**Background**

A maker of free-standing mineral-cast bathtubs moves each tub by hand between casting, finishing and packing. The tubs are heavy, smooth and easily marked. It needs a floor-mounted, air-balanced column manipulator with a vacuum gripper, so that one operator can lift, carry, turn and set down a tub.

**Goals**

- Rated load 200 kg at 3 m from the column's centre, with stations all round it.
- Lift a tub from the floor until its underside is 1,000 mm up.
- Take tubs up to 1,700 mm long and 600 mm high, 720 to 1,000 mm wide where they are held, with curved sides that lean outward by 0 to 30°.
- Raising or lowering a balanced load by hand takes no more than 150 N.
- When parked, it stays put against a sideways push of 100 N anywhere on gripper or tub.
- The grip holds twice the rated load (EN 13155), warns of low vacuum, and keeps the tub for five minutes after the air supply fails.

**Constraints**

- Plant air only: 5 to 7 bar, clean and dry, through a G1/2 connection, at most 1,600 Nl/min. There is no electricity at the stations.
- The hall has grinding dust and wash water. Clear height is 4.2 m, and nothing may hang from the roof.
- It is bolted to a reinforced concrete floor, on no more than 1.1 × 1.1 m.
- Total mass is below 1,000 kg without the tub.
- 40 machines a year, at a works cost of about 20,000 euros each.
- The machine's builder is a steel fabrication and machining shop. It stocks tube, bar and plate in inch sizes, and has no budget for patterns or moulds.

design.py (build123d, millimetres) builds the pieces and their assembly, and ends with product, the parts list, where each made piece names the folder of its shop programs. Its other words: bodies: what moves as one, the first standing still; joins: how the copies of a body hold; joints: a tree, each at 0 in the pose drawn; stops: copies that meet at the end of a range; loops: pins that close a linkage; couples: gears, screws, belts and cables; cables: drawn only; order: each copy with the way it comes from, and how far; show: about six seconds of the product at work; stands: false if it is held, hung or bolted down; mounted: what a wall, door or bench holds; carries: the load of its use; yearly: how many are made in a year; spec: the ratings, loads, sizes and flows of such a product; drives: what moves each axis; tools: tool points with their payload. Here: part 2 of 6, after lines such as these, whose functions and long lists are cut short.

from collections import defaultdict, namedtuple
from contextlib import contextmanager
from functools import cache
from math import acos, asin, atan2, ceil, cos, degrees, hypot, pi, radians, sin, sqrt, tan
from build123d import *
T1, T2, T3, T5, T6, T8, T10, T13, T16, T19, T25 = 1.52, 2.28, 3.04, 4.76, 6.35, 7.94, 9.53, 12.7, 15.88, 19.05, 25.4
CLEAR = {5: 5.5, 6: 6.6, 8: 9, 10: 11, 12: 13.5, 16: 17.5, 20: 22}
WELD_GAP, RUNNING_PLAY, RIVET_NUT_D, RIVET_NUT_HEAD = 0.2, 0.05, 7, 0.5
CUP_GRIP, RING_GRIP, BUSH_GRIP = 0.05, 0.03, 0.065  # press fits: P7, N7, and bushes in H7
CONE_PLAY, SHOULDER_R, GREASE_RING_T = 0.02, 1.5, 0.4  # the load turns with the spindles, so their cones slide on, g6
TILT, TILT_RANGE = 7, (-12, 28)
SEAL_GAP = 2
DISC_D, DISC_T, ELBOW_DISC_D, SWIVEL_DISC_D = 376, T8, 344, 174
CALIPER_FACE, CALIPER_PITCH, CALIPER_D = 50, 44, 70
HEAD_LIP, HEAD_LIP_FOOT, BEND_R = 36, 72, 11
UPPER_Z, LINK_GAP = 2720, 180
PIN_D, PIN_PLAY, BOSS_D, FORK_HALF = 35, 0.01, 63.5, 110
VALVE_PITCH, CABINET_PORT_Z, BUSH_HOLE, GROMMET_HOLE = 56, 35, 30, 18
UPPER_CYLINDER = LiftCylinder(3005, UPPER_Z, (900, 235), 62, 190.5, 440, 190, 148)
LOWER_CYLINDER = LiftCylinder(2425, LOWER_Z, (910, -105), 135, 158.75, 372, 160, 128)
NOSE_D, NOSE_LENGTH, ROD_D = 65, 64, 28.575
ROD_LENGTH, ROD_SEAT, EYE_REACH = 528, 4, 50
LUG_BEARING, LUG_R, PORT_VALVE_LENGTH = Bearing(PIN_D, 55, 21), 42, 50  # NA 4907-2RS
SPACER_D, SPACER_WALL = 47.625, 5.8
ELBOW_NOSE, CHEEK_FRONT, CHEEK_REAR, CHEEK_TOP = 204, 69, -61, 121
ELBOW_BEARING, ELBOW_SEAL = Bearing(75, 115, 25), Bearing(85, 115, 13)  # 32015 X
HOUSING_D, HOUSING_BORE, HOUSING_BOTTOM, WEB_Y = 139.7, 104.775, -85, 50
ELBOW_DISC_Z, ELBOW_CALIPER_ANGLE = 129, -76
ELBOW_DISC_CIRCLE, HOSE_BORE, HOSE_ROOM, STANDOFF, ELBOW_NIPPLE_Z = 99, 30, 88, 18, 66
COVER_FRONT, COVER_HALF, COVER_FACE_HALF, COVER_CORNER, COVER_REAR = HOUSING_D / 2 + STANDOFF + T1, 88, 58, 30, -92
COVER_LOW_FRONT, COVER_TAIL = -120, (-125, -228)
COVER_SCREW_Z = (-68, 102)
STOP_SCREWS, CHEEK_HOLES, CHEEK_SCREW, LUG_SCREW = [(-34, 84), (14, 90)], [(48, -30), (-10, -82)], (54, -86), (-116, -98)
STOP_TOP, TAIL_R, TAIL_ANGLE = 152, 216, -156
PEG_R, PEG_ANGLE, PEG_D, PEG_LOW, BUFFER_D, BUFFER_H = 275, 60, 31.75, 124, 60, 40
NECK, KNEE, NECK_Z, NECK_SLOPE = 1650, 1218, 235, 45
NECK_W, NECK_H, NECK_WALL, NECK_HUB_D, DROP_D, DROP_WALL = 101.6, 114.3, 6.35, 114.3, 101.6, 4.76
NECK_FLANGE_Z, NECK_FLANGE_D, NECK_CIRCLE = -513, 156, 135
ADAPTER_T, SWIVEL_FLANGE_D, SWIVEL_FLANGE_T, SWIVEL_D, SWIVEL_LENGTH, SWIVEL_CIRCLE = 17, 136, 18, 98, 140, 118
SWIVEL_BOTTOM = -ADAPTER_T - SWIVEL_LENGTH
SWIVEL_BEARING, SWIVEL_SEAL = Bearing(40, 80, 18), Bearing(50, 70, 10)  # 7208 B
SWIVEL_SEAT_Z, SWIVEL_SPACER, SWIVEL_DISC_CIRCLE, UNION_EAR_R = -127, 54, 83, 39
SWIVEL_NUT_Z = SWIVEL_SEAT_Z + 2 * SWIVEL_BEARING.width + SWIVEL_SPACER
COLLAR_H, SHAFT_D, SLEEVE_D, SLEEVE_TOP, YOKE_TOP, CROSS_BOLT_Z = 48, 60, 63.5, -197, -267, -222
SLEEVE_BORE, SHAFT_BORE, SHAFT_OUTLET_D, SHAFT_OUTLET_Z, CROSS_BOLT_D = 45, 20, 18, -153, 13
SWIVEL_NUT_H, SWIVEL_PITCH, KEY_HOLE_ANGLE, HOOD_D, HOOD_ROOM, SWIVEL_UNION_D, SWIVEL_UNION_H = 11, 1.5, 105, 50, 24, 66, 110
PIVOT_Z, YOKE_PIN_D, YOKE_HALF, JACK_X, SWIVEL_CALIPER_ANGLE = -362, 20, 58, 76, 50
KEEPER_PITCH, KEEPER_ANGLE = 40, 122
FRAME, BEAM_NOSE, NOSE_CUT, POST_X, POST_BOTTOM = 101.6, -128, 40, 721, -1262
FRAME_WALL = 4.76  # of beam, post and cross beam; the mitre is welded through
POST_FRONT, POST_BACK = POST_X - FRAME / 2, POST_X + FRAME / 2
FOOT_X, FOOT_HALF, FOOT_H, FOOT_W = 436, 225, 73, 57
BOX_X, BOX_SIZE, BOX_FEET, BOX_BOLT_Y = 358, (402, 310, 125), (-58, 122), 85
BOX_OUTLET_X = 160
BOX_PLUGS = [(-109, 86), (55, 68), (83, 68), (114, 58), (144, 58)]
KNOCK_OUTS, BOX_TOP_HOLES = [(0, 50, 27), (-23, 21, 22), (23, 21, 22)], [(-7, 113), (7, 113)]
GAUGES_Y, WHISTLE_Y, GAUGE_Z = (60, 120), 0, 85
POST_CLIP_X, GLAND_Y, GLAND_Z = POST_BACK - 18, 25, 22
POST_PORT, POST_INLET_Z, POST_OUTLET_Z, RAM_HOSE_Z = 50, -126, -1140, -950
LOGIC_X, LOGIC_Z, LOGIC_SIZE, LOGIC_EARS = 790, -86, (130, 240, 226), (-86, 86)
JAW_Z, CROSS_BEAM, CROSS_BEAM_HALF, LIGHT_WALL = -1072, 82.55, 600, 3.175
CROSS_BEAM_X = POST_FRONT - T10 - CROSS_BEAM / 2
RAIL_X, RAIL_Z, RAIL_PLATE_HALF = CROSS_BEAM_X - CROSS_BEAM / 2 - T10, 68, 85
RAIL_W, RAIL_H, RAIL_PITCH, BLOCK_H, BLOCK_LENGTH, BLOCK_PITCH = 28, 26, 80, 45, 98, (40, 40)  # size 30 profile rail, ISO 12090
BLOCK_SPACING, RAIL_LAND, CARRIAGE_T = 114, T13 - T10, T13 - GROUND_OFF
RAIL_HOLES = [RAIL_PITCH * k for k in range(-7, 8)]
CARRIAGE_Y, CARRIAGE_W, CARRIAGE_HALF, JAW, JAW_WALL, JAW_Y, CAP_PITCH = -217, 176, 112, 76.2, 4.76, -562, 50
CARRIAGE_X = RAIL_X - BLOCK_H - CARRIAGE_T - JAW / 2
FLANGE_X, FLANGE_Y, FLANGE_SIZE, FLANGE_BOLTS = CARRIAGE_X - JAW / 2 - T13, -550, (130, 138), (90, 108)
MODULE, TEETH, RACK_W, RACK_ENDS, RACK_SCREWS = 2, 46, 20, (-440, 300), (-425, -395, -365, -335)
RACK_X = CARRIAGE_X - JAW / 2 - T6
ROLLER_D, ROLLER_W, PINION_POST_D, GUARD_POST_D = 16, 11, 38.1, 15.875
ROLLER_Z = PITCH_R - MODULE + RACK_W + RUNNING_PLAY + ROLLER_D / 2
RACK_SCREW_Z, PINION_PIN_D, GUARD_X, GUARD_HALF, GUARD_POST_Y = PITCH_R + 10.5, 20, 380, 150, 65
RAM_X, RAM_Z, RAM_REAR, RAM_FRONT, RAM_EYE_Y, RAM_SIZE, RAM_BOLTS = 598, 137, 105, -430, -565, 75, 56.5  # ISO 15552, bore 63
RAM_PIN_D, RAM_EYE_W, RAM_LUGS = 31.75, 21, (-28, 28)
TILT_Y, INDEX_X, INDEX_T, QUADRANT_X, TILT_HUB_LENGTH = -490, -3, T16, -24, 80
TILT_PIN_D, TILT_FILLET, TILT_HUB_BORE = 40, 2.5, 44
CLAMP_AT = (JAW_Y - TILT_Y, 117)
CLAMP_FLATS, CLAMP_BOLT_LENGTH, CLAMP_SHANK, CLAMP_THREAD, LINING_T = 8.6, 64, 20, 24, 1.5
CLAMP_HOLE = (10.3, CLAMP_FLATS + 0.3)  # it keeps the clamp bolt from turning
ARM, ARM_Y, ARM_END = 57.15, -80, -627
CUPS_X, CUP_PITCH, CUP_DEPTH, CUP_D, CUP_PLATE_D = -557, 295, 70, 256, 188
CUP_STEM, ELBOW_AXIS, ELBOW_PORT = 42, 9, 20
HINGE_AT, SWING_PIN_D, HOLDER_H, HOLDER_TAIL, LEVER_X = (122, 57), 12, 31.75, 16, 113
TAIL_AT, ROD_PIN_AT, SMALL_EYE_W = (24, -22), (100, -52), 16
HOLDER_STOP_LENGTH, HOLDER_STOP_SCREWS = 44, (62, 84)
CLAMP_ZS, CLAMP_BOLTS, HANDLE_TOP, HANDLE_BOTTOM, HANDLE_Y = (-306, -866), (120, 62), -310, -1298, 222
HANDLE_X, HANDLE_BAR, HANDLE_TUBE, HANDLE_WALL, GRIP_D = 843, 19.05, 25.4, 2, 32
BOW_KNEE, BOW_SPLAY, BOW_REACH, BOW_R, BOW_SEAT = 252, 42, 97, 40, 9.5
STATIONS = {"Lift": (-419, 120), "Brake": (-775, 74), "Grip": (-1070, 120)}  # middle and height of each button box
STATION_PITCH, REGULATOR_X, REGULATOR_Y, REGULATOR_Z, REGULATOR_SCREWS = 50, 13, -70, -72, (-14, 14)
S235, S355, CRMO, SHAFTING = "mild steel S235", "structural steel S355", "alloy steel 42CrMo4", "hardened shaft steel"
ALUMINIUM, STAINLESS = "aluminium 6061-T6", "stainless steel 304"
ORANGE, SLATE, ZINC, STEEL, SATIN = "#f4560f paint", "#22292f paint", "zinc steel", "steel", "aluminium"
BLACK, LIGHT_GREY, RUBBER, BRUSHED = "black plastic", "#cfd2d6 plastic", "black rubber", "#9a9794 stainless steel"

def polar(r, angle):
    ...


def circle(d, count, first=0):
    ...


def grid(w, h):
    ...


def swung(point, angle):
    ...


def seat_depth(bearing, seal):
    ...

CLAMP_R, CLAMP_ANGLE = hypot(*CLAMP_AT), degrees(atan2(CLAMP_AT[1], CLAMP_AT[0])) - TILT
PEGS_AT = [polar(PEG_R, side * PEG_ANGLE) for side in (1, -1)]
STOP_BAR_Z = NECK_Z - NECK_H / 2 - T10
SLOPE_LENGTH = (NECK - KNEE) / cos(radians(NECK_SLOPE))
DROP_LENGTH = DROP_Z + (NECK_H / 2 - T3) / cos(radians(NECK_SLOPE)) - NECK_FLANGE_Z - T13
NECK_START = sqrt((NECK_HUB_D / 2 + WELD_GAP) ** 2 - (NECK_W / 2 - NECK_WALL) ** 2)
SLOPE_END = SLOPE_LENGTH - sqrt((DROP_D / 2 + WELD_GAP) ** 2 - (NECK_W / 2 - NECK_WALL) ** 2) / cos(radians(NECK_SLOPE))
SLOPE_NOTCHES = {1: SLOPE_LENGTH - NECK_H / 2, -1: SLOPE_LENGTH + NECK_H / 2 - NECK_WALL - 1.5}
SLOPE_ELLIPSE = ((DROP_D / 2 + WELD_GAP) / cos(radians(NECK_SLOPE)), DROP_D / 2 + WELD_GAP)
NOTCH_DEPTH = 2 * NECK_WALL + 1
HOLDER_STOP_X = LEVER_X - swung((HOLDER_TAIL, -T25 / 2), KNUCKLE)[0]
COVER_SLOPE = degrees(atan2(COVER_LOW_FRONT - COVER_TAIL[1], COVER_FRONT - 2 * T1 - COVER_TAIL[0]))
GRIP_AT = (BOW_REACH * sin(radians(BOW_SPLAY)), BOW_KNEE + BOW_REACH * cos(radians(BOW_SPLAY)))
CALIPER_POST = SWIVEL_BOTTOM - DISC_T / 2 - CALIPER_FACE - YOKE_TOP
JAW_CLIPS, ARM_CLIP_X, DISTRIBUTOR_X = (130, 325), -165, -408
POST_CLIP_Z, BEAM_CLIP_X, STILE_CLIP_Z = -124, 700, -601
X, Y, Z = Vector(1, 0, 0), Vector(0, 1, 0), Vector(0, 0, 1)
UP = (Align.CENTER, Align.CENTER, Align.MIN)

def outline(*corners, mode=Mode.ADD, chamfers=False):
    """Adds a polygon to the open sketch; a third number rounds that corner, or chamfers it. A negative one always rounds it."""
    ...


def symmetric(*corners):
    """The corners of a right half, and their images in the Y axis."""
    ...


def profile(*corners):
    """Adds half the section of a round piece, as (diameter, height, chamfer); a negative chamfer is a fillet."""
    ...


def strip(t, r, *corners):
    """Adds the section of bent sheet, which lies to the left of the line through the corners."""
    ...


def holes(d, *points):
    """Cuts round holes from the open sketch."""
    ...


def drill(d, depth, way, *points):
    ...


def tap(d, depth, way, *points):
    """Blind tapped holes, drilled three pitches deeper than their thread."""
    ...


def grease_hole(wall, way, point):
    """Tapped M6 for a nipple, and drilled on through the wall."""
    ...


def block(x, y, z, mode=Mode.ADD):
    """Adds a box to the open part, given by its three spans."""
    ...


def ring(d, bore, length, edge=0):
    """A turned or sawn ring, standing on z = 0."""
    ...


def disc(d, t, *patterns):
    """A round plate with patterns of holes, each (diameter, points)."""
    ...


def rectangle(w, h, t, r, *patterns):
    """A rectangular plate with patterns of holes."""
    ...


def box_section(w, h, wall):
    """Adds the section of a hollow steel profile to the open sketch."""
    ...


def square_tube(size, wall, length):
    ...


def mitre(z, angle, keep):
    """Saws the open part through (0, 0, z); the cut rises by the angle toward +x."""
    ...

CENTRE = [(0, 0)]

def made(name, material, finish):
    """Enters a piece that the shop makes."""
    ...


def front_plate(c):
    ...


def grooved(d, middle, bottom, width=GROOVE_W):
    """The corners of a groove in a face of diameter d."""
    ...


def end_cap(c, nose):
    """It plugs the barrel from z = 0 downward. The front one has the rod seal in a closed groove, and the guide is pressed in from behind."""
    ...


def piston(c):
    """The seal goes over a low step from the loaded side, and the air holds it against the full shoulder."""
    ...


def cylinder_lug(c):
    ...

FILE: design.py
@made("Lower front plate", S355, ZINC)
def make_lower_front_plate():
    return front_plate(LOWER_CYLINDER)


@made("Upper rear cap", ALUMINIUM, SATIN)
def make_upper_rear_cap():
    return end_cap(UPPER_CYLINDER, False)


@made("Lower rear cap", ALUMINIUM, SATIN)
def make_lower_rear_cap():
    return end_cap(LOWER_CYLINDER, False)


@made("Upper front cap", ALUMINIUM, SATIN)
def make_upper_front_cap():
    return end_cap(UPPER_CYLINDER, True)


@made("Lower front cap", ALUMINIUM, SATIN)
def make_lower_front_cap():
    return end_cap(LOWER_CYLINDER, True)


@made("Upper piston", ALUMINIUM, SATIN)
def make_upper_piston():
    return piston(UPPER_CYLINDER)


@made("Lower piston", ALUMINIUM, SATIN)
def make_lower_piston():
    return piston(LOWER_CYLINDER)


@made("Upper cylinder lug", S355, ZINC)
def make_upper_cylinder_lug():
    return cylinder_lug(UPPER_CYLINDER)


@made("Lower cylinder lug", S355, ZINC)
def make_lower_cylinder_lug():
    return cylinder_lug(LOWER_CYLINDER)


@made("Piston rod", SHAFTING, "chrome")
def make_piston_rod():
    with BuildPart() as part:
        with BuildSketch(Plane.XZ):
            profile((0, 0), (ROD_D, 0, 0.5), (ROD_D, ROD_LENGTH - 4), (ROD_D - 2, ROD_LENGTH), (0, ROD_LENGTH))  # a lead-in for the rod seal
        revolve(axis=Axis.Z)
        tap(16, 32, Z, (0, 0, 0))
        tap(20, 32, -Z, (0, 0, ROD_LENGTH))
    return part.part


@made("Cylinder spacer", S235, ZINC)
def make_cylinder_spacer():
    return ring(SPACER_D, SPACER_D - 2 * SPACER_WALL, FORK_HALF - LUG_BEARING.width / 2 - 0.2)


# ================================================================ elbow

HOUSING_LENGTH = CHEEK_TOP - HOUSING_BOTTOM
WEB_LENGTH = ELBOW_NOSE - sqrt((HOUSING_D / 2) ** 2 - WEB_Y ** 2) - CHEEK_FRONT
ELBOW_CALIPER_BOLTS = [swung((ELBOW_DISC_D / 2, side * CALIPER_PITCH / 2), ELBOW_CALIPER_ANGLE) for side in (-1, 1)]
ELBOW_DISC_BOLTS = circle(ELBOW_DISC_CIRCLE, 8, 22.5)
ELBOW_SHOULDER = CHEEK_TOP - SEAL_GAP - ELBOW_SEAL.width
ELBOW_THREAD_END = HOUSING_BOTTOM - 22
COVER_PLAN = [(COVER_CORNER, -COVER_HALF), (COVER_FRONT, -COVER_FACE_HALF), (COVER_FRONT, COVER_FACE_HALF), (COVER_CORNER, COVER_HALF)]


@made("Elbow cheek", S355, ORANGE)
def make_elbow_cheek():
    low = -LINK_GAP - 56
    with BuildPart() as part:
        with BuildSketch():
            outline((CHEEK_FRONT, CHEEK_TOP, 4), (CHEEK_REAR + 18, CHEEK_TOP - 20, 20), (CHEEK_REAR, 0, 200), (CHEEK_REAR, low, 56), (CHEEK_FRONT - 14, low, 56),
                    (CHEEK_FRONT, -110, 200))
            holes(PIN_D, (0, 0), (0, -LINK_GAP))
            holes(8, *STOP_SCREWS)
            holes(6, CHEEK_SCREW)
            holes(CLEAR[6], *CHEEK_HOLES)
        extrude(amount=T13 / 2, both=True)
    return part.part


@made("Elbow cross plate", S355, ORANGE)
def make_elbow_cross_plate():
    return rectangle(2 * FORK_HALF, HOUSING_LENGTH, T8, 0)


@made("Elbow web", S355, ORANGE)
def make_elbow_web():
    return rectangle(WEB_LENGTH, HOUSING_LENGTH - 2 * T10, T6, 0)


@made("Elbow deck", S355, ORANGE)
def make_elbow_deck():
    """One at each bearing leads the arm's moment from the housing into the cheeks."""
    root, side = CHEEK_FRONT - ELBOW_NOSE, FORK_HALF + T13
    half = [(root, side), (COVER_REAR - 4, COVER_HALF - 4, 20), (-20, HOUSING_D / 2 + 4)]
    with BuildPart() as part:
        with BuildSketch():
            outline(*half, *[(x, -y, *r) for x, y, *r in reversed(half)])
            holes(HOUSING_D + 2 * WELD_GAP, *CENTRE)
        extrude(amount=T10 / 2, both=True)
    return part.part


@made("Elbow housing", S355, ORANGE)
def make_elbow_housing():
    seat, top_seat = ELBOW_BEARING.outside - CUP_GRIP, HOUSING_LENGTH - seat_depth(ELBOW_BEARING, ELBOW_SEAL)
    with BuildPart() as part:
        with BuildSketch(Plane.XZ):
            profile((seat, 0, 1), (HOUSING_D, 0, 1), (HOUSING_D, HOUSING_LENGTH, 1), (seat, HOUSING_LENGTH, 1), (seat, top_seat), (HOUSING_BORE, top_seat),
                    (HOUSING_BORE, ELBOW_BEARING.width), (seat, ELBOW_BEARING.width))
        revolve(axis=Axis.Z)
        tap(5, 7, -X, *[(HOUSING_D / 2, 0, z - HOUSING_BOTTOM) for z in COVER_SCREW_Z])
        grease_hole((HOUSING_D - HOUSING_BORE) / 2, Y, (0, -HOUSING_D / 2, ELBOW_NIPPLE_Z - HOUSING_BOTTOM))
    return part.part


@made("Elbow lug", S235, ORANGE)
def make_elbow_lug():
    """A bonding strap across the arm's bearings may go under its screw and the cheek's."""
    x, z = LUG_SCREW
    with BuildPart() as part:
        with BuildSketch():
            outline((x - 16, HOUSING_BOTTOM), (x - 16, z - 12, 8), (x + 16, z - 12, 8), (x + 16, HOUSING_BOTTOM))
            holes(6, LUG_SCREW)
        extrude(amount=T6 / 2, both=True)
    return part.part


@made("Caliper arm", S235, ORANGE)
def make_caliper_arm():
    cheek, root = -FORK_HALF - T13, CHEEK_FRONT - ELBOW_NOSE
    with BuildPart() as part:
        with BuildSketch():
            outline((root - 34, cheek), (root - 34, cheek - 26, 10), (8, -192, 20), (84, -178, 10), (74, -142, 10), (root + 10, cheek))
            holes(CLEAR[8], *ELBOW_CALIPER_BOLTS)
        extrude(amount=T16 / 2, both=True)
    return part.part


@made("Elbow stop", S355, ZINC)
def make_elbow_stop():
    with BuildPart() as part:
        with BuildSketch():
            outline((-50, 70, 8), (30, 76, 8), (30, 115, 20), (24, STOP_TOP, 6), (-50, STOP_TOP, 6))
            holes(CLEAR[8], *STOP_SCREWS)
        extrude(amount=T13 / 2, both=True)
    return part.part


@made("Elbow cover", STAINLESS, BRUSHED)
def make_elbow_cover():
    tail, front = COVER_TAIL, COVER_FRONT - 2 * T1
    with BuildPart() as blank:
        with BuildSketch(Plane.XY.offset(tail[1])):
            strip(T1, T1, (tail[0], -COVER_HALF), *COVER_PLAN, (tail[0], COVER_HALF))
        extrude(amount=CHEEK_TOP - tail[1])
        with BuildSketch(Plane.XZ):
            outline(tail, (front, COVER_LOW_FRONT), (COVER_FRONT + 5, COVER_LOW_FRONT), (COVER_FRONT + 5, CHEEK_TOP), (COVER_REAR, CHEEK_TOP), (COVER_REAR, -95))
        extrude(amount=COVER_HALF + 5, both=True, mode=Mode.INTERSECT)
    inside = [f for f in blank.faces() if abs(f.normal_at().Z) < 0.01 and f.area > 500 * (f.geom_type == GeomType.PLANE)
              and f.normal_at().dot(f.center() - Z * f.center().Z) < 0]
    with BuildPart() as part:
        add(Solid.thicken(Shell(inside), -T1))
        drill(CLEAR[5], T1, -X, *[(COVER_FRONT, 0, z) for z in COVER_SCREW_Z])
        drill(20, T1, Y, (0, -COVER_HALF, ELBOW_NIPPLE_Z))  # for the grease gun
    return part.part


@made("Cover floor", STAINLESS, BRUSHED)
def make_cover_floor():
    stretch = 1 / cos(radians(COVER_SLOPE))
    plan = [(COVER_TAIL[0], -COVER_HALF), *COVER_PLAN, (COVER_TAIL[0], COVER_HALF)]
    with BuildPart() as part:
        with BuildSketch():
            outline(*[((min(x, COVER_FRONT - 2 * T1) - COVER_TAIL[0]) * stretch, y) for x, y in plan])
        extrude(amount=T1 / 2, both=True)
    return part.part


# ================================================================ terminal arm

NECK_BOLTS, SWIVEL_BOLTS = circle(NECK_CIRCLE, 6, 0), circle(SWIVEL_CIRCLE, 6, 30)


@made("Elbow spindle", CRMO, ORANGE)
def make_elbow_spindle():
    """The hoses rise through its bore into the arm."""
    seat, low, hub, top = ELBOW_BEARING.bore, HOUSING_BOTTOM, ELBOW_DISC_Z + DISC_T, NECK_Z + NECK_H / 2
    with BuildPart() as part:
        with BuildSketch(Plane.XZ):
            profile((HOSE_BORE, ELBOW_THREAD_END), (seat, ELBOW_THREAD_END, 1.5), (seat, low + 1), (seat - 3, low + 1), (seat - 3, low + 5),
                    (seat - CONE_PLAY, low + 5), (seat - CONE_PLAY, ELBOW_SHOULDER, -SHOULDER_R), (ELBOW_SEAL.bore, ELBOW_SHOULDER, 1), (ELBOW_SEAL.bore, hub),
                    (NECK_HUB_D, hub, 1), (NECK_HUB_D, top, 3), (HOSE_ROOM, top, 1), (HOSE_ROOM, top - 110), (HOSE_BORE, top - 110, 2))
        revolve(axis=Axis.Z)
        tap(6, 14, Z, *[(x, y, hub) for x, y in ELBOW_DISC_BOLTS])
        drill(40, NECK_HUB_D / 2, -X, (NECK_HUB_D / 2, 0, NECK_Z))
    return part.part


@made("Elbow brake disc", S355, ZINC)
def make_elbow_brake_disc():
    return disc(ELBOW_DISC_D, DISC_T, (ELBOW_SEAL.bore + 0.6, CENTRE), (CLEAR[6], ELBOW_DISC_BOLTS))


@made("Stop bar", S355, ORANGE)
def make_stop_bar():
    with BuildPart() as part:
        with BuildSketch():
            Circle(NECK_HUB_D / 2 + 16)
            for angle in (-PEG_ANGLE, PEG_ANGLE):
                outline(*[(*swung(c[:2], angle), c[2]) for c in ((0, -30, 0), (PEG_R + 30, -30, 24), (PEG_R + 30, 30, 24), (0, 30, 0))])
            outline((0, 0), *PEGS_AT[::-1])  # stiffens both arms, and is welded under the tube
            outline(*[(*swung(c[:2], TAIL_ANGLE), c[2]) for c in ((0, -25, 0), (TAIL_R, -14, 12), (TAIL_R, 14, 12), (0, 25, 0))])
            holes(NECK_HUB_D + 2 * WELD_GAP, *CENTRE)
            holes(PEG_D + 2 * WELD_GAP, *PEGS_AT)
        extrude(amount=T10 / 2, both=True)
    return part.part


@made("Stop peg", S355, ORANGE)
def make_stop_peg():
    return plain_pin(PEG_D, STOP_BAR_Z + T10 - PEG_LOW)


@made("Arm level tube", S355, ORANGE)
def make_arm_level_tube():
    """z runs from the elbow's axis to the knee, and x is up."""
    with BuildPart() as part:
        with BuildSketch(Plane.XY.offset(NECK_START)):
            box_section(NECK_H, NECK_W, NECK_WALL)
        extrude(amount=KNEE + NECK_H)
        mitre(KNEE, NECK_SLOPE / 2, Keep.BOTTOM)
        drill(NECK_HUB_D + 2 * WELD_GAP, 2 * NECK_H, X, (-NECK_H, 0, 0))
    return part.part


@made("Arm sloping tube", S355, ORANGE)
def make_arm_sloping_tube():
    with BuildPart() as part:
        with BuildSketch(Plane.XY.offset(-NECK_H)):
            box_section(NECK_H, NECK_W, NECK_WALL)
        extrude(amount=SLOPE_LENGTH + 2 * NECK_H)
        mitre(0, -NECK_SLOPE / 2, Keep.TOP)
        mitre(SLOPE_END, -NECK_SLOPE, Keep.BOTTOM)
        for side, centre in SLOPE_NOTCHES.items():
            with BuildSketch(Plane((side * NECK_H / 2, 0, centre), Z, -X * side)):
                Ellipse(*SLOPE_ELLIPSE)
            extrude(amount=NOTCH_DEPTH, mode=Mode.SUBTRACT)
    return part.part


@made("Arm drop tube", S355, ORANGE)
def make_arm_drop_tube():
    with BuildPart() as part:
        with BuildSketch():
            Circle(DROP_D / 2)
            holes(DROP_D - 2 * DROP_WALL, *CENTRE)
        extrude(amount=DROP_LENGTH + DROP_D)
        mitre(DROP_LENGTH, -NECK_SLOPE, Keep.BOTTOM)
        drill(45, 20, X, (-DROP_D / 2, 0, DROP_LENGTH - 35))  # hoses
    return part.part


@made("Drop tube cap", S235, ORANGE)
def make_drop_tube_cap():
    with BuildPart() as part:
        with BuildSketch():
            Ellipse(*[r - WELD_GAP for r in SLOPE_ELLIPSE])
        extrude(amount=T3 / 2, both=True)
    return part.part


@made("Arm flange", S355, ORANGE)
def make_arm_flange():
    return disc(NECK_FLANGE_D, T13, (DROP_D - 2 * DROP_WALL, CENTRE), (CLEAR[8], NECK_BOLTS))


# ================================================================ swivel and yoke

SWIVEL_DISC_BOLTS, JACKING_SCREWS = circle(SWIVEL_DISC_CIRCLE, 6, 30), circle(SWIVEL_CIRCLE, 6)
SWIVEL_CALIPER_BOLTS = [swung((SWIVEL_DISC_D / 2, side * CALIPER_PITCH / 2), SWIVEL_CALIPER_ANGLE) for side in (-1, 1)]
SHAFT_TOP, YOKE_NUT_Z = SWIVEL_NUT_Z + 2 * SWIVEL_NUT_H + 1, YOKE_TOP - T16
SHAFT_END, SHAFT_THREAD = YOKE_NUT_Z - SWIVEL_NUT_H - 2, 17
KEEPER_AT = polar(KEEPER_PITCH, KEEPER_ANGLE)
YOKE_PIN_LENGTH = 2 * (YOKE_HALF + T13) + T3 + 6


@made("Swivel adapter", S355, "blackened steel")
def make_swivel_adapter():
    """Its spigot centres the housing and holds the bearings down."""
    spigot = SWIVEL_BEARING.outside - 0.09
    with BuildPart() as part:
        with BuildSketch(Plane.XZ):
            profile((68, SWIVEL_NUT_Z + 0.1), (spigot, SWIVEL_NUT_Z + 0.1, 1), (spigot, -ADAPTER_T), (NECK_FLANGE_D, -ADAPTER_T, 1), (NECK_FLANGE_D, 0, 1), (68, 0))
        revolve(axis=Axis.Z)
        drill(8, ADAPTER_T, -Z, *[(x, y, 0) for x, y in NECK_BOLTS + SWIVEL_BOLTS])
        tap(5, 10, -Z, *[(x, y, 0) for x, y in circle(2 * UNION_EAR_R, 2)])
    return part.part


@made("Swivel housing", S355, ZINC)
def make_swivel_housing():
    """A key reaches the lock nut's grub screw through the flange; the adapter's spigot then shuts that hole."""
    x, y = polar(1, KEY_HOLE_ANGLE)
    top, under, seat = -ADAPTER_T, -ADAPTER_T - SWIVEL_FLANGE_T, SWIVEL_BEARING.outside - RING_GRIP
    with BuildPart() as part:
        with BuildSketch(Plane.XZ):
            profile((SWIVEL_SEAL.outside, SWIVEL_BOTTOM, 1), (SWIVEL_D, SWIVEL_BOTTOM, 1), (SWIVEL_D, under - 40), (SWIVEL_D - 2, under - 40),
                    (SWIVEL_D - 2, under - 38), (SWIVEL_D, under - 38), (SWIVEL_D, under), (SWIVEL_FLANGE_D, under, 1), (SWIVEL_FLANGE_D, top, 1), (seat, top, 1),
                    (seat, SWIVEL_SEAT_Z), (SWIVEL_SEAL.outside, SWIVEL_SEAT_Z))
        revolve(axis=Axis.Z)
        drill(CLEAR[8], SWIVEL_FLANGE_T, -Z, *[(x, y, top) for x, y in SWIVEL_BOLTS])
        drill(6, SWIVEL_FLANGE_T, Z, *[(x, y, under) for x, y in JACKING_SCREWS])
        drill(5, SWIVEL_FLANGE_D / 2, Vector(x, y, 0), (0, 0, SWIVEL_NUT_Z + 6))
        tap(6, 14, Z, *[(x, y, SWIVEL_BOTTOM) for x, y in SWIVEL_DISC_BOLTS])
    return part.part


@made("Swivel collar", ALUMINIUM, SATIN)
def make_swivel_collar():
    with BuildPart() as part:
        with BuildSketch(Plane.XZ):
            profile((SWIVEL_D + 0.2, 0, 1), (118, 0), (118, 18), (SWIVEL_FLANGE_D, 18), (SWIVEL_FLANGE_D, 25), (118, 25), (118, 30), (SWIVEL_FLANGE_D, 30),
                    (SWIVEL_FLANGE_D, COLLAR_H, 1), (SWIVEL_D + 0.2, COLLAR_H, 1))
        revolve(axis=Axis.Z)
        drill(10, 22, -X, (SWIVEL_FLANGE_D / 2, 0, COLLAR_H - 9))
    return part.part


@made("Swivel brake disc", S355, ZINC)
def make_swivel_brake_disc():
    return disc(SWIVEL_DISC_D, DISC_T, (SHAFT_D + 4, CENTRE), (CLEAR[6], SWIVEL_DISC_BOLTS))


@made("Outer bearing spacer", S355, STEEL)
def make_outer_bearing_spacer():
    return ring(SWIVEL_BEARING.outside - 0.2, 70, SWIVEL_SPACER, 0.5)


@made("Inner bearing spacer", S355, STEEL)
def make_inner_bearing_spacer():
    return ring(49, SWIVEL_BEARING.bore + 0.2, SWIVEL_SPACER, 0.5)


@made("Swivel shaft", CRMO, ZINC)
def make_swivel_shaft():
    """The yoke hangs on the nut at its lower end; the cross bolt takes the torque, and would hold the load alone."""
    seat, spigot, low, neck = SWIVEL_BEARING.bore, SLEEVE_BORE - 0.05, YOKE_TOP + 2, SWIVEL_BOTTOM - DISC_T
    relief = seat - 1.6 * SWIVEL_PITCH
    with BuildPart() as part:
        with BuildSketch(Plane.XZ):
            profile((0, SHAFT_END), (seat, SHAFT_END, 1), *grooved(seat, SHAFT_END + SHAFT_THREAD + 1.5, relief, 3), (seat, low),
                    (spigot, low, 1), (spigot, SLEEVE_TOP), (SHAFT_D, SLEEVE_TOP, 1), (SHAFT_D, neck, 1), (SWIVEL_SEAL.bore, neck),
                    (SWIVEL_SEAL.bore, SWIVEL_SEAT_Z, 1), (seat - PIN_PLAY, SWIVEL_SEAT_Z), (seat - PIN_PLAY, SWIVEL_NUT_Z - 4), (relief, SWIVEL_NUT_Z - 4),
                    (relief, SWIVEL_NUT_Z - 1), (seat, SWIVEL_NUT_Z - 1), (seat, SHAFT_TOP, 1), (0, SHAFT_TOP))
        revolve(axis=Axis.Z)
        drill(SHAFT_BORE, SHAFT_TOP - SHAFT_OUTLET_Z + 26, -Z, (0, 0, SHAFT_TOP))
        drill(SHAFT_OUTLET_D, SHAFT_D, Y - Z, (0, 0, SHAFT_OUTLET_Z))  # the union's six tubes
        drill(CROSS_BOLT_D, SLEEVE_BORE, X, (-SLEEVE_BORE / 2, 0, CROSS_BOLT_Z))
    return part.part


@made("Yoke sleeve", S355, ORANGE)
def make_yoke_sleeve():
    with BuildPart() as part:
        with BuildSketch(Plane.XZ):
            profile((SLEEVE_BORE, YOKE_TOP), (SLEEVE_D, YOKE_TOP), (SLEEVE_D, SLEEVE_TOP, 1), (SLEEVE_BORE, SLEEVE_TOP, 1))
        revolve(axis=Axis.Z)
        drill(CROSS_BOLT_D, SLEEVE_D, X, (-SLEEVE_D / 2, 0, CROSS_BOLT_Z))
    return part.part


@made("Yoke plate", S355, ORANGE)
def make_yoke_plate():
    side, ear = YOKE_HALF + T13 + 2, JACK_X + 19
    with BuildPart() as part:
        with BuildSketch():
            outline((-60, -side, 4), (60, -side, 4), (60, -32, 10), (ear, -18, 14), (ear, 62, 20), (46, 102, 14), (14, side, 10), (-60, side, 4), (-60, 32, 10),
                    (-ear, 18, 14), (-ear, -18, 14), (-60, -32, 10))
            holes(12, (-JACK_X, 0), (JACK_X, 0))
            holes(CLEAR[8], *SWIVEL_CALIPER_BOLTS)
            holes(SWIVEL_BEARING.bore + 1, *CENTRE)
        extrude(amount=T16 / 2, both=True)
    return part.part


@made("Yoke cheek", S355, ORANGE)
def make_yoke_cheek():
    top = YOKE_TOP - T16 - PIVOT_Z
    with BuildPart() as part:
        with BuildSketch():
            outline(*symmetric((58, top), (58, top - 25, 30), (0, -116, 38)))
            holes(YOKE_PIN_D, *CENTRE)
            holes(6, *symmetric(KEEPER_AT))
        extrude(amount=T13 / 2, both=True)
    return part.part


def plain_pin(d, length):
    with BuildPart() as part:
        Cylinder(d / 2, length, align=UP)
        chamfer(part.edges().filter_by(GeomType.CIRCLE), 1)
    return part.part


@made("Yoke pin", S355, ZINC)
def make_yoke_pin():
    return plain_pin(YOKE_PIN_D - RUNNING_PLAY, YOKE_PIN_LENGTH)


def keeper(d, pitch, screw):
    """A flag that is welded to a pin's end and screwed down."""
    with BuildPart() as part:
        with BuildSketch():
            Circle(d / 2 + 3.5)
            with Locations((pitch, 0)):
                Circle(screw + 1)
            with Locations((pitch / 2, 0)):
                Rectangle(pitch, 8)
            holes(d + 0.2, *CENTRE)
            holes(CLEAR[screw], (pitch, 0))
        extrude(amount=T3 / 2, both=True)
    return part.part


@made("Yoke pin keeper", S235, ZINC)
def make_yoke_pin_keeper():
    return keeper(YOKE_PIN_D, KEEPER_PITCH, 6)


@made("Caliper post", S235, ZINC)
def make_caliper_post():
    return ring(22.225, CLEAR[8], CALIPER_POST)


# ================================================================ C-frame

HALF = FRAME / 2
NOSE_LINE = [(BEAM_NOSE, HALF), (BEAM_NOSE, NOSE_CUT - HALF), (BEAM_NOSE + NOSE_CUT, -HALF)]
BOX_BOLTS = [(x, side * BOX_BOLT_Y) for x in BOX_FEET for side in (-1, 1)]
EJECTOR_AT, VACUUM_TANK_X, VACUUM_VALVE_X, RELEASE_AT = (-120, 30), 15, -110, (135, 118)
UNIT_BOLTS, SADDLE_BOLTS = [(-35, 0, 0), (35, 0, 0)], [(0, -64, 0), (0, 64, 0)]  # all lie clear of the beam
VACUUM_BOLTS = [(x, v, 0) for x in (VACUUM_TANK_X, VACUUM_VALVE_X) for _, v, _ in SADDLE_BOLTS] \
    + [(RELEASE_AT[0] + u, side * RELEASE_AT[1], 0) for u, _, _ in UNIT_BOLTS for side in (-1, 1)]
EJECTOR_BOLTS = [(EJECTOR_AT[0] + u, EJECTOR_AT[1]) for u, _, _ in UNIT_BOLTS]
KEY_AT = (-148, 90)


@made("Beam", S355, ORANGE)
def make_beam():
    """z runs from the levelling pivot to the post, and x is up."""
    with BuildPart() as part:
        with BuildSketch(Plane.XY.offset(BEAM_NOSE)):
            box_section(FRAME, FRAME, FRAME_WALL)
        extrude(amount=POST_BACK - BEAM_NOSE + 10)
        mitre(POST_X, 45, Keep.BOTTOM)
        mitre(BEAM_NOSE + NOSE_CUT - HALF, -45, Keep.TOP)
        block((-HALF, FRAME_WALL + 1 - HALF), (-HALF, HALF), (BEAM_NOSE, BEAM_NOSE + NOSE_CUT), Mode.SUBTRACT)
        drill(YOKE_PIN_D + 1, FRAME, Y, (0, -HALF, 0))
        drill(RIVET_NUT_D, FRAME_WALL, -X, *[(HALF, y, BEAM_CLIP_X) for y in (-GLAND_Y, GLAND_Y)])
        drill(BUSH_HOLE, FRAME_WALL, -X, (HALF, 0, BOX_X + BOX_OUTLET_X))  # vacuum tubes
    return part.part


@made("Beam nose", S235, ORANGE)
def make_beam_nose():
    with BuildPart() as part:
        with BuildSketch():
            strip(T3, T3, *[(x - 0.28, z - 0.12) for x, z in reversed(NOSE_LINE)])
        extrude(amount=HALF - 2, both=True)
    return part.part


@made("Pivot doubler", S235, ORANGE)
def make_pivot_doubler():
    with BuildPart() as part:
        with BuildSketch():
            outline(*symmetric((78, HALF + 2, 6), (78, 4, 10), (20, -36, 20)))
            holes(YOKE_PIN_D, *CENTRE)
        extrude(amount=T6 / 2, both=True)
    return part.part


@made("Jack pad", S355, ORANGE)
def make_jack_pad():  # leads a levelling screw's thrust into the beam's sides
    return rectangle(44, FRAME - 1, T6, 0)


@made("Post", S355, ORANGE)
def make_post():
    with BuildPart() as part:
        with BuildSketch(Plane.XY.offset(POST_BOTTOM)):
            box_section(FRAME, FRAME, FRAME_WALL)
        extrude(amount=FRAME - POST_BOTTOM)
        mitre(0, 45, Keep.BOTTOM)
        drill(RIVET_NUT_D, FRAME, Y, (POST_CLIP_X - POST_X, -HALF, POST_CLIP_Z))
        drill(POST_PORT, FRAME_WALL, -X, (HALF, 0, POST_INLET_Z), (HALF, 0, POST_OUTLET_Z))  # conduits
        drill(POST_PORT, FRAME_WALL, -Y, (0, HALF, RAM_HOSE_Z))
    return part.part


@made("Corner plate", S235, ORANGE)
def make_corner_plate():
    with BuildPart() as part:
        with BuildSketch():
            outline((-78, 45, 3), (24, 45, 6), (42, 27, 6), (42, -79, 3), (-25, -79, 4), (-78, -25, 4))
            holes(38, (-3, -5))
        extrude(amount=T6 / 2, both=True)
    return part.part


@made("Foot arm", S235, ORANGE)
def make_foot_arm():
    start = FOOT_X - FOOT_W / 2
    with BuildPart() as part:
        with BuildSketch():
            outline((start, -HALF, 5), (POST_BACK, -HALF, 9), (POST_BACK, HALF, 9), (start, HALF, 5))
            holes(12.7, (POST_X, 0))  # drain
        extrude(amount=T6 / 2, both=True)
    return part.part


@made("Foot gusset", S355, ORANGE)
def make_foot_gusset():  # the tool is parked on its foot, with the arm's weight if the air is off
    return gusset(POST_FRONT - FOOT_X - FOOT_W / 2, 52)


@made("Foot rib", S235, ORANGE)
def make_foot_rib():
    reach, notch = FOOT_HALF - T6 - BEND_R, HALF + WELD_GAP
    with BuildPart() as part:
        with BuildSketch():
            outline(*symmetric((notch, -T6), (notch, 0), (reach, 0), (reach, -8), (notch + 15, -42, 40)))
        extrude(amount=T6 / 2, both=True)
    return part.part

@made("Foot", S235, ORANGE)
def make_foot():
    with BuildPart() as part:
        with BuildSketch():
            strip(T6, BEND_R, (FOOT_HALF, -FOOT_H), (FOOT_HALF, 0), (-FOOT_HALF, 0), (-FOOT_HALF, -FOOT_H))
        extrude(amount=FOOT_W / 2, both=True)
    return part.part


@made("Box bearer", S235, ORANGE)
def make_box_bearer():
    return rectangle(30, 2 * BOX_BOLT_Y + 30, T6, 5, (6, [(0, -BOX_BOLT_Y), (0, BOX_BOLT_Y)]))


@made("Vacuum box", S235, "#f9744f paint")
def make_vacuum_box():
    length, width, height = BOX_SIZE
    with BuildPart() as part:
        with BuildSketch(Plane.YZ):
            strip(T1, T1, (-width / 2, height), (-width / 2, 0), (width / 2, 0), (width / 2, height))
        extrude(amount=length / 2 - T1, both=True)
        drill(CLEAR[6], T1, Z, *[(x, y, 0) for x, y in BOX_BOLTS])
        drill(CLEAR[5], T1, Z, *VACUUM_BOLTS)
        drill(BUSH_HOLE, T1, Z, (BOX_OUTLET_X, 0, 0))
        drill(12, T1, Y, *[(x, -width / 2, z) for x, z in BOX_PLUGS])
        drill(CLEAR[5], T1, Y, (KEY_AT[0], -width / 2, KEY_AT[1]))
        drill(CLEAR[5], width, Y, *[(x, -width / 2, z) for x, z in EJECTOR_BOLTS])
        drill(4, T1, Y, *[(x, -width / 2, z) for x, z in BOX_TOP_HOLES])
        with BuildSketch(Plane.XZ.offset(width / 2)):
            for x, z, d in KNOCK_OUTS:  # each hangs on two bridges
                with Locations((x, z)):
                    Circle(d / 2 + 0.6)
                    Circle(d / 2 - 0.6, mode=Mode.SUBTRACT)
                    Rectangle(d + 2, 2, mode=Mode.SUBTRACT)
        extrude(amount=-T1, mode=Mode.SUBTRACT)
    return part.part


def box_end(*ports):
    with BuildPart() as part:
        with BuildSketch():
            outline(*symmetric((BOX_SIZE[1] / 2, 0, 2 * T1), (BOX_SIZE[1] / 2, BOX_SIZE[2])))
            holes(20.5, (-GLAND_Y, GLAND_Z), (GLAND_Y, GLAND_Z), *ports)
        extrude(amount=T1 / 2, both=True)
    return part.part


@made("Vacuum box end", S235, "#f9744f paint")
def make_vacuum_box_end():
    return box_end()


@made("Gauge panel", S235, "#f9744f paint")
def make_gauge_panel():  # the box's end that faces the operator
    return box_end(*[(y, GAUGE_Z) for y in (*GAUGES_Y, WHISTLE_Y)])


@made("Lid tab", S235, "#f9744f paint")
def make_lid_tab():
    return rectangle(24, 40, T5, 0, (5, CENTRE))


@made("Vacuum box lid", S235, SLATE)
def make_vacuum_box_lid():
    return rectangle(*BOX_SIZE[:2], T1, 3, (CLEAR[5], circle(BOX_SIZE[0] - 2 * T1 - 24, 2)))


@made("Logic box bracket", S235, ORANGE)
def make_logic_box_bracket():
    half, reach = LOGIC_SIZE[1] / 2 + T5, LOGIC_X - POST_BACK + 24
    with BuildPart() as part:
        with BuildSketch():
            strip(T5, T5, (reach, half), (0, half), (0, -half), (reach, -half))
        extrude(amount=17, both=True)
        drill(CLEAR[6], 2 * half, Y, (reach - 10, -half, 0))
    return part.part


# ================================================================ jaw slide

BLOCK_BOLTS = [(u + y, v + z) for u, v in grid(BLOCK_SPACING, 2 * RAIL_Z) for y, z in grid(*BLOCK_PITCH)]
CARRIAGE_START, LAND_X, LAND_HALF = CARRIAGE_Y + CARRIAGE_W / 2, RAIL_X - RAIL_LAND, RAIL_Z - RAIL_W / 2
RAM_MOUNT_H, ROLLER_FACE = RAM_Z - CROSS_BEAM / 2, RACK_X + 0.8


@made("Cross beam", S235, ORANGE)
def make_cross_beam():
    return square_tube(CROSS_BEAM, FRAME_WALL, 2 * (CROSS_BEAM_HALF - T3))


@made("Cross beam cap", S235, ORANGE)
def make_cross_beam_cap():
    return rectangle(CROSS_BEAM, CROSS_BEAM, T3, 2 * FRAME_WALL, (4, circle(CAP_PITCH, 4)))


@made("Cross beam seat", S235, ORANGE)
def make_cross_beam_seat():  # the grooves between it and both tubes' round corners are welded full
    return rectangle(180, 130, T10, 10)


@made("Rail plate", S355, ORANGE)
def make_rail_plate():
    """Both seats are milled in one setting after welding; the rails lie against the land between them."""
    with BuildPart() as part:
        with BuildSketch():
            Rectangle(2 * CROSS_BEAM_HALF, 2 * RAIL_PLATE_HALF)
            holes(8, *[(y, side * RAIL_Z) for y in RAIL_HOLES for side in (-1, 1)])
            with Locations(*[(side * y, 0) for y in (220, 465) for side in (-1, 1)]):
                SlotOverall(225, 64, mode=Mode.SUBTRACT)  # for the welds to the cross beam
        extrude(amount=T13)
        for end in (-1, 1):
            block((-CROSS_BEAM_HALF, CROSS_BEAM_HALF), (end * LAND_HALF, end * RAIL_PLATE_HALF), (T10, T13), Mode.SUBTRACT)
            tap(5, 12, -X * end, *[(end * CROSS_BEAM_HALF, side * RAIL_Z, T10 / 2) for side in (-1, 1)])
    return part.part


@made("Rail gusset", S235, ORANGE)
def make_rail_gusset():
    height = RAIL_PLATE_HALF - CROSS_BEAM / 2
    with BuildPart() as part:
        with BuildSketch():
            outline((0, 0), (CROSS_BEAM - 6, 0), (CROSS_BEAM - 6, 6), (14, height), (0, height))
        extrude(amount=T6 / 2, both=True)
    return part.part


@made("Rail stop", S235, ORANGE)
def make_rail_stop():
    with BuildPart() as part:
        with BuildSketch():
            outline((-26, -26, 6), (12, -26, 6), (12, 28, 6), (-26, 28, 6))
            holes(CLEAR[5], *CENTRE)
        extrude(amount=T6 / 2, both=True)
    return part.part


@made("Ram foot", S235, ORANGE)
def make_ram_foot():
    half, low, web = RAM_SIZE / 2 + 2, 1 - RAM_SIZE / 2, CROSS_BEAM_X - CROSS_BEAM / 2 - RAM_X + 7  # the guide blocks pass under it
    with BuildPart() as part:
        with BuildSketch():
            outline((web, -RAM_MOUNT_H), (half + 14, -RAM_MOUNT_H), (half, half, 6), (-half, half, 6), (-half, low, 6), (web, low))
            holes(CLEAR[8], *grid(RAM_BOLTS, RAM_BOLTS))
        extrude(amount=T13 / 2, both=True)
    return part.part


def gusset(length, height):
    with BuildPart() as part:
        with BuildSketch():
            outline((0, 0), (length, 0), (length, 6), (8, height), (0, height))
        extrude(amount=T6 / 2, both=True)
    return part.part


@made("Ram gusset", S235, ORANGE)
def make_ram_gusset():
    return gusset(90, RAM_MOUNT_H - 20)


@made("Ram saddle", S235, ORANGE)
def make_ram_saddle():
    return rectangle(50, RAM_MOUNT_H - RAM_SIZE / 2, T10, 0)


@made("Pinion post", S355, ORANGE)
def make_pinion_post():
    shoulder, end = LAND_X - ROLLER_FACE - T8, LAND_X - RACK_X + RACK_W + 0.2
    with BuildPart() as part:
        with BuildSketch(Plane.XZ):
            profile((0, 0), (PINION_POST_D, 0), (PINION_POST_D, shoulder, 1), (PINION_PIN_D - 0.05, shoulder), (PINION_PIN_D - 0.05, end, 0.5), (0, end))
        revolve(axis=Axis.Z)
        tap(8, 16, -Z, (0, 0, end))
    return part.part


@made("Roller bar", S235, ZINC)
def make_roller_bar():  # its two rollers hold the racks in mesh, and a guard post keeps it from turning
    top, side = ROLLER_Z + 10, GUARD_POST_Y + 14
    with BuildPart() as part:
        with BuildSketch():
            outline((-18, 0, 100), (-11, -top, 9), (11, -top, 9), (15, -14, 10), (side, -14, 12), (side, 14, 12), (15, 14, 10), (11, top, 9), (-11, top, 9))
            holes(PINION_PIN_D, *CENTRE)
            holes(GUARD_POST_D + 0.9, (GUARD_POST_Y, 0))
            holes(9, (0, -ROLLER_Z), (0, ROLLER_Z))
        extrude(amount=T8 / 2, both=True)
    return part.part


@made("Guard post", S235, ORANGE)
def make_guard_post():
    length = LAND_X - GUARD_X - T2
    with BuildPart() as part:
        Cylinder(GUARD_POST_D / 2, length, align=UP)
        tap(6, 14, -Z, (0, 0, length))
    return part.part


@made("Pinion guard", STAINLESS, "#4a4845 stainless steel")
def make_pinion_guard():
    with BuildPart() as part:
        with BuildSketch():
            strip(T2, T2, (42, RAIL_PLATE_HALF), (0, RAIL_PLATE_HALF), (0, -RAIL_PLATE_HALF), (42, -RAIL_PLATE_HALF))
        extrude(amount=GUARD_HALF, both=True)
        drill(CLEAR[6], T2, X, (0, 0, -GUARD_POST_Y), (0, 0, GUARD_POST_Y))
    return part.part


@made("Carriage plate", S355, ORANGE)
def make_carriage_plate():
    """It stands on four blocks, whose pairs take the jaw's moment; its face is ground after welding."""
    return rectangle(CARRIAGE_W, 2 * CARRIAGE_HALF, CARRIAGE_T, 8, (CLEAR[8], BLOCK_BOLTS))


@made("Carriage tube", S355, ORANGE)
def make_carriage_tube():
    return square_tube(JAW, JAW_WALL, CROSS_BEAM_HALF - T3 + CARRIAGE_START)


@made("Carriage cap", S235, ORANGE)
def make_carriage_cap():
    return rectangle(JAW, JAW, T3, 2 * JAW_WALL, (RIVET_NUT_D, circle(CAP_PITCH, 4)[:1]), (4, circle(CAP_PITCH, 4)[1:]))


@made("Carriage gusset", S235, ORANGE)
def make_carriage_gusset():
    height = CARRIAGE_HALF - JAW / 2
    with BuildPart() as part:
        with BuildSketch():
            outline((0, 0), (0, height), (-14, height), (6 - JAW, 5), (6 - JAW, 0))
        extrude(amount=T6 / 2, both=True)
    return part.part


@made("Rack holder", S235, ORANGE)
def make_rack_holder():
    with BuildPart() as part:
        with BuildSketch():
            outline((RACK_SCREWS[0] - 20, 0, 4), (RACK_SCREWS[-1] + 20, 0, 4), (RACK_SCREWS[-1] + 20, RACK_SCREW_Z + 9, 4), (RACK_SCREWS[0] - 20, RACK_SCREW_Z + 9, 4))
            holes(6, *[(y, RACK_SCREW_Z) for y in RACK_SCREWS])
        extrude(amount=T6 / 2, both=True)
    return part.part


@made("Carriage flange", S355, ORANGE)
def make_carriage_flange():
    return rectangle(*FLANGE_SIZE, T13, 6, (12, grid(*FLANGE_BOLTS)))


@made("Ram lug", S235, ORANGE)
def make_ram_lug():
    with BuildPart() as part:
        with BuildSketch():
            outline(*symmetric((30, JAW / 2 - RAM_Z), (23, 24, 22)))
            holes(RAM_PIN_D + 2 * WELD_GAP, *CENTRE)
        extrude(amount=T10 / 2, both=True)
    return part.part


@made("Ram lug web", S235, ORANGE)
def make_ram_lug_web():
    return rectangle(RAM_LUGS[1] - RAM_LUGS[0] - T10, RAM_Z - JAW / 2 - RAM_PIN_D / 2 - 1, T6, 0)


RAM_PIN_START = CARRIAGE_X + RAM_LUGS[0] - T10 / 2


@made("Ram pin", S355, ORANGE)
def make_ram_pin():
    shoulder = RAM_X - RAM_EYE_W / 2 - RAM_PIN_START
    end = shoulder + RAM_EYE_W - 0.5
    with BuildPart() as part:
        with BuildSketch(Plane.XZ):
            profile((0, 0), (RAM_PIN_D, 0), (RAM_PIN_D, shoulder, 1), (15.96, shoulder), (15.96, end, 0.5), (0, end))
        revolve(axis=Axis.Z)
        tap(8, 16, -Z, (0, 0, end))
    return part.part


# ================================================================ jaws

JAW_LENGTH = FLANGE_X - T13 - INDEX_X - INDEX_T
ARM_START = QUADRANT_X - T8
TILT_PIN_END = ARM_START - TILT_HUB_LENGTH - 0.3
SWING_KEEPER, SWING_PIN_LENGTH = 34, ARM + 2 * T6 + T3 + 5
CUP_ON_ARM = CUP_PITCH - HINGE_AT[0]
POST_H = (ARM - SMALL_EYE_W) / 2
CUP_SEAT = HINGE_AT[1] + T25 / 2


@made("Jaw flange", S355, ORANGE)
def make_jaw_flange():
    return rectangle(*FLANGE_SIZE, T13, 6, (CLEAR[12], grid(*FLANGE_BOLTS)), (20, [(JAW_Y - FLANGE_Y, 0)]))


@made("Jaw tube", S355, ORANGE)
def make_jaw_tube():
    """x is up."""
    with BuildPart() as part:
        with BuildSketch():
            box_section(JAW, JAW, JAW_WALL)
        extrude(amount=JAW_LENGTH)
        drill(RIVET_NUT_D, JAW_WALL, X, *[(-JAW / 2, 0, x - INDEX_X - INDEX_T) for x in JAW_CLIPS])
    return part.part


@made("Index plate", S355, ORANGE)
def make_index_plate():
    y, z = CLAMP_AT
    with BuildPart() as part:
        with BuildSketch():
            outline((y - 46, -56, 5), (40, -42, 30), (40, 40, 30), (y + 26, z + 22, 20), (y - 22, z + 22, 20), (y - 46, 50, 40))
            holes(TILT_PIN_D + 2 * WELD_GAP, *CENTRE)
            with Locations(CLAMP_AT):
                Rectangle(*CLAMP_HOLE, mode=Mode.SUBTRACT)
        extrude(amount=INDEX_T / 2, both=True)
    return part.part


@made("Tilt pin", CRMO, STEEL)
def make_tilt_pin():
    """z runs from the index plate's front face toward the cups; with 200 kg gripped, it bears 130 MPa at its fillet."""
    collar, end, journal = INDEX_X - QUADRANT_X - 0.1, INDEX_X - TILT_PIN_END, TILT_PIN_D - 0.06
    with BuildPart() as part:
        with BuildSketch(Plane.XZ):
            profile((0, -INDEX_T), (TILT_PIN_D, -INDEX_T, 2), (TILT_PIN_D, 0), (ARM, 0), (ARM, collar, 1), (journal, collar, -TILT_FILLET), (journal, end, 1), (0, end))
        revolve(axis=Axis.Z)
        tap(12, 26, -Z, (0, 0, end))
    return part.part


@made("Clamp spacer", S235, ZINC)
def make_clamp_spacer():
    return ring(28.575, CLEAR[10], INDEX_X - QUADRANT_X - LINING_T)


@made("Tilt clamp bolt", CRMO, ZINC)
def make_tilt_clamp_bolt():
    """Its flats key it in the index plate."""
    tip = -CLAMP_BOLT_LENGTH
    with BuildPart() as part:
        with BuildSketch(Plane.XZ):
            profile((0, tip), (10, tip, 1), (10, 0), (28.575, 0), (28.575, 12, 2), (0, 12))
        revolve(axis=Axis.Z)
        for side in (-1, 1):
            block((side * CLAMP_FLATS / 2, side * 6), (-6, 6), (tip, -CLAMP_SHANK), Mode.SUBTRACT)
    return part.part


@made("Quadrant", S355, ORANGE)
def make_quadrant():
    play = degrees(0.3 / CLAMP_R)
    first, last = CLAMP_ANGLE - TILT_RANGE[1] + play, CLAMP_ANGLE - TILT_RANGE[0] - play
    with BuildPart() as part:
        with BuildSketch():
            outline((ARM_Y - 32, -36, 5), (36, -36, 30), (44, CLAMP_R + 44, 24), (-70, CLAMP_R + 30, 90), (ARM_Y - 32, 108, 60))
            SlotArc(Edge.make_three_point_arc(*[polar(CLAMP_R, a) for a in (first, (first + last) / 2, last)]), 10.6, mode=Mode.SUBTRACT)
            holes(TILT_PIN_D + 2 * TILT_FILLET + 1, *CENTRE)
            holes(20, (ARM_Y, 0))
        extrude(amount=T8 / 2, both=True)
    return part.part


@made("Tilt hub", S355, ORANGE)
def make_tilt_hub():
    return ring(ARM, TILT_HUB_BORE, TILT_HUB_LENGTH, 1)


@made("Hub plate", S235, ORANGE)
def make_hub_plate():
    outer = ARM_Y - ARM / 2
    with BuildPart() as part:
        with BuildSketch():
            outline((ARM_START, 24), (-86, 24, 4), (-86, -48, 8), (-136, -52, 4), (-136, outer + 3, 4), (ARM_START, outer + 3))
        extrude(amount=T6 / 2, both=True)
    return part.part


@made("Jaw arm", S355, ORANGE)
def make_jaw_arm():
    """x is up."""
    with BuildPart() as part:
        with BuildSketch():
            box_section(ARM, ARM, LIGHT_WALL)
        extrude(amount=ARM_START - ARM_END)
        drill(RIVET_NUT_D, LIGHT_WALL, X, *[(-ARM / 2, 0, ARM_START - x) for x in (ARM_CLIP_X, DISTRIBUTOR_X)])
    return part.part


@made("Jaw arm cap", S235, ORANGE)
def make_jaw_arm_cap():
    return rectangle(ARM, ARM, T3, 2 * LIGHT_WALL)


def head_plate(*patterns):
    x, y = HINGE_AT
    with BuildPart() as part:
        with BuildSketch():
            outline(*symmetric((68, ARM_Y - ARM / 2 + 3, 4), (68, -58, 10), (52, -8, 45), (x + 19, y - 19, 10), (x + 19, y + 19, 10)))
            holes(SWING_PIN_D, (-x, y), (x, y))
            for size, points in patterns:
                holes(size, *points)
        extrude(amount=T6 / 2, both=True)
    return part.part


@made("Upper head plate", S235, ORANGE)
def make_upper_head_plate():
    x, y = HINGE_AT
    return head_plate((5, [(SWING_KEEPER - x, y), (x - SWING_KEEPER, y), (-45, 20), (45, 20)]))


@made("Lower head plate", S235, ORANGE)
def make_lower_head_plate():
    """The tail screws and the middle cup's tube pass through it."""
    return head_plate((18, [TAIL_AT, (-TAIL_AT[0], TAIL_AT[1])]), (GROMMET_HOLE, [(0, CUP_SEAT - CUP_STEM - ELBOW_AXIS)]))


@made("Middle cup holder", S235, ORANGE)
def make_middle_cup_holder():
    return rectangle(90, ARM, T25, 0, (16.5, CENTRE))


@made("Tail post", S235, ORANGE)
def make_tail_post():
    with BuildPart() as part:
        Cylinder(22.225 / 2, POST_H, align=UP)
        drill(8, POST_H, Z, (0, 0, 0))
    return part.part


@made("Swing hub", S355, ZINC)
def make_swing_hub():
    return ring(25.4, SWING_PIN_D + 2, ARM - 0.6, 0.5)


def swing_bar(t, lever_hole, pin_hole, *screws):
    x, y = ROD_PIN_AT
    with BuildPart() as part:
        with BuildSketch():
            outline((-18, -18, 17), (x - 32, -18, 16), (x - 13, y - 13, 11), (x + 13, y - 13, 11), (LEVER_X + 16, -14, 20), (LEVER_X + 16, 16, 12), (-18, 18, 17))
            holes(25.8, *CENTRE)
            holes(lever_hole, (LEVER_X, 0))
            holes(pin_hole, ROD_PIN_AT)
            for screw in screws:
                holes(CLEAR[5], (screw, 0))
        extrude(amount=t / 2, both=True)
    return part.part


@made("Upper swing bar", S235, ZINC)
def make_upper_swing_bar():
    return swing_bar(T6, 10.2, 10.2, *HOLDER_STOP_SCREWS)


@made("Lower swing bar", S235, ZINC)
def make_lower_swing_bar():
    return swing_bar(T10, 10, 8)


@made("Outer cup holder", S235, ZINC)
def make_outer_cup_holder():
    """It turns on the lever's screw, which clamps it between two friction washers."""
    start, end, half = LEVER_X - CUP_ON_ARM - HOLDER_TAIL, 19, HOLDER_H / 2 - LINING_T
    with BuildPart() as part:
        with BuildSketch():
            outline((start, -half), (end, -half, 14), (end, half, 14), (start, half))
            holes(16.5, *CENTRE)
        extrude(amount=T25 / 2, both=True)
        drill(10.2, 2 * half, Y, (LEVER_X - CUP_ON_ARM, -half, 0))
    return part.part


@made("Holder stop", S235, ZINC)
def make_holder_stop():  # the corners of the holder's tail meet it at the ends of the knuckle's range; it hangs clear of the lower bar
    with BuildPart() as part:
        block((HOLDER_STOP_X - HOLDER_STOP_LENGTH, HOLDER_STOP_X), (-T25 / 2 - 3, T25 / 2 + 3), (-T25, 0))
        tap(5, 12, -Z, *[(x, 0, 0) for x in HOLDER_STOP_SCREWS])
    return part.part


@made("Swing pin", S355, ZINC)
def make_swing_pin():
    return plain_pin(SWING_PIN_D - RUNNING_PLAY, SWING_PIN_LENGTH)


@made("Swing pin keeper", S235, ZINC)
def make_swing_pin_keeper():
    return keeper(SWING_PIN_D, SWING_KEEPER, 5)


# ================================================================ handle

GRIP_BOTTOM = HANDLE_BOTTOM - T6
GRIP_DROP = HANDLE_TOP - GRIP_BOTTOM
GRIP_FOOT = Vector(GRIP_AT[0], GRIP_AT[1] - HANDLE_Y, 0)
BOW_NOTCH = HANDLE_TUBE + WELD_GAP
STATION_BOLTS = [middle + side * STATION_PITCH / 2 for middle, _ in STATIONS.values() for side in (-1, 1)]


@made("Clamp plate", S235, ORANGE)
def make_clamp_plate():
    return rectangle(CLAMP_BOLTS[0] + 22, CLAMP_BOLTS[1] + 20, T10, 5, (CLEAR[8], grid(*CLAMP_BOLTS)))


def coped_bar(length):
    """A square bar whose end is notched for the bow, which crosses along y at the origin."""
    with BuildPart() as part:
        with BuildSketch(Plane.XY.offset(-length)):
            box_section(HANDLE_BAR, HANDLE_BAR, HANDLE_WALL)
        extrude(amount=length - BOW_SEAT)
        drill(BOW_NOTCH, HANDLE_BAR, Y, (0, -HANDLE_BAR / 2, 0))
    return part.part


@made("Handle stub", S235, ORANGE)
def make_handle_stub():
    return coped_bar(HANDLE_X - POST_BACK - T10)


@made("Handle stile", S235, ORANGE)
def make_handle_stile():
    with BuildPart() as part:
        add(coped_bar(HANDLE_TOP - HANDLE_BOTTOM))
        drill(CLEAR[5], HANDLE_BAR, X, *[(-HANDLE_BAR / 2, 0, z - HANDLE_TOP) for z in (*STATION_BOLTS, STILE_CLIP_Z)])
    return part.part


@made("Handle bow", S235, ORANGE)
def make_handle_bow():
    """One tube forms the top rail and both grips."""
    x, y = GRIP_AT
    half = [(x, -y, -GRIP_DROP), (x, -y, 0), (0, -BOW_KNEE, 0)]
    with BuildPart() as part:
        with BuildLine(mode=Mode.PRIVATE) as centreline:
            FilletPolyline(*half, *[(x, -y, z) for x, y, z in reversed(half)], radius=BOW_R)
        for run in centreline.edges():
            with BuildSketch(Plane(run @ 0, z_dir=run % 0)):
                Circle(HANDLE_TUBE / 2)
                holes(HANDLE_TUBE - 2 * HANDLE_WALL, *CENTRE)
            if run.geom_type == GeomType.LINE:
                extrude(amount=run.length)
            else:
                revolve(axis=Axis(run.arc_center, (run % 0).cross(run % 1)), revolution_arc=degrees(run.length / BOW_R))
    return part.part
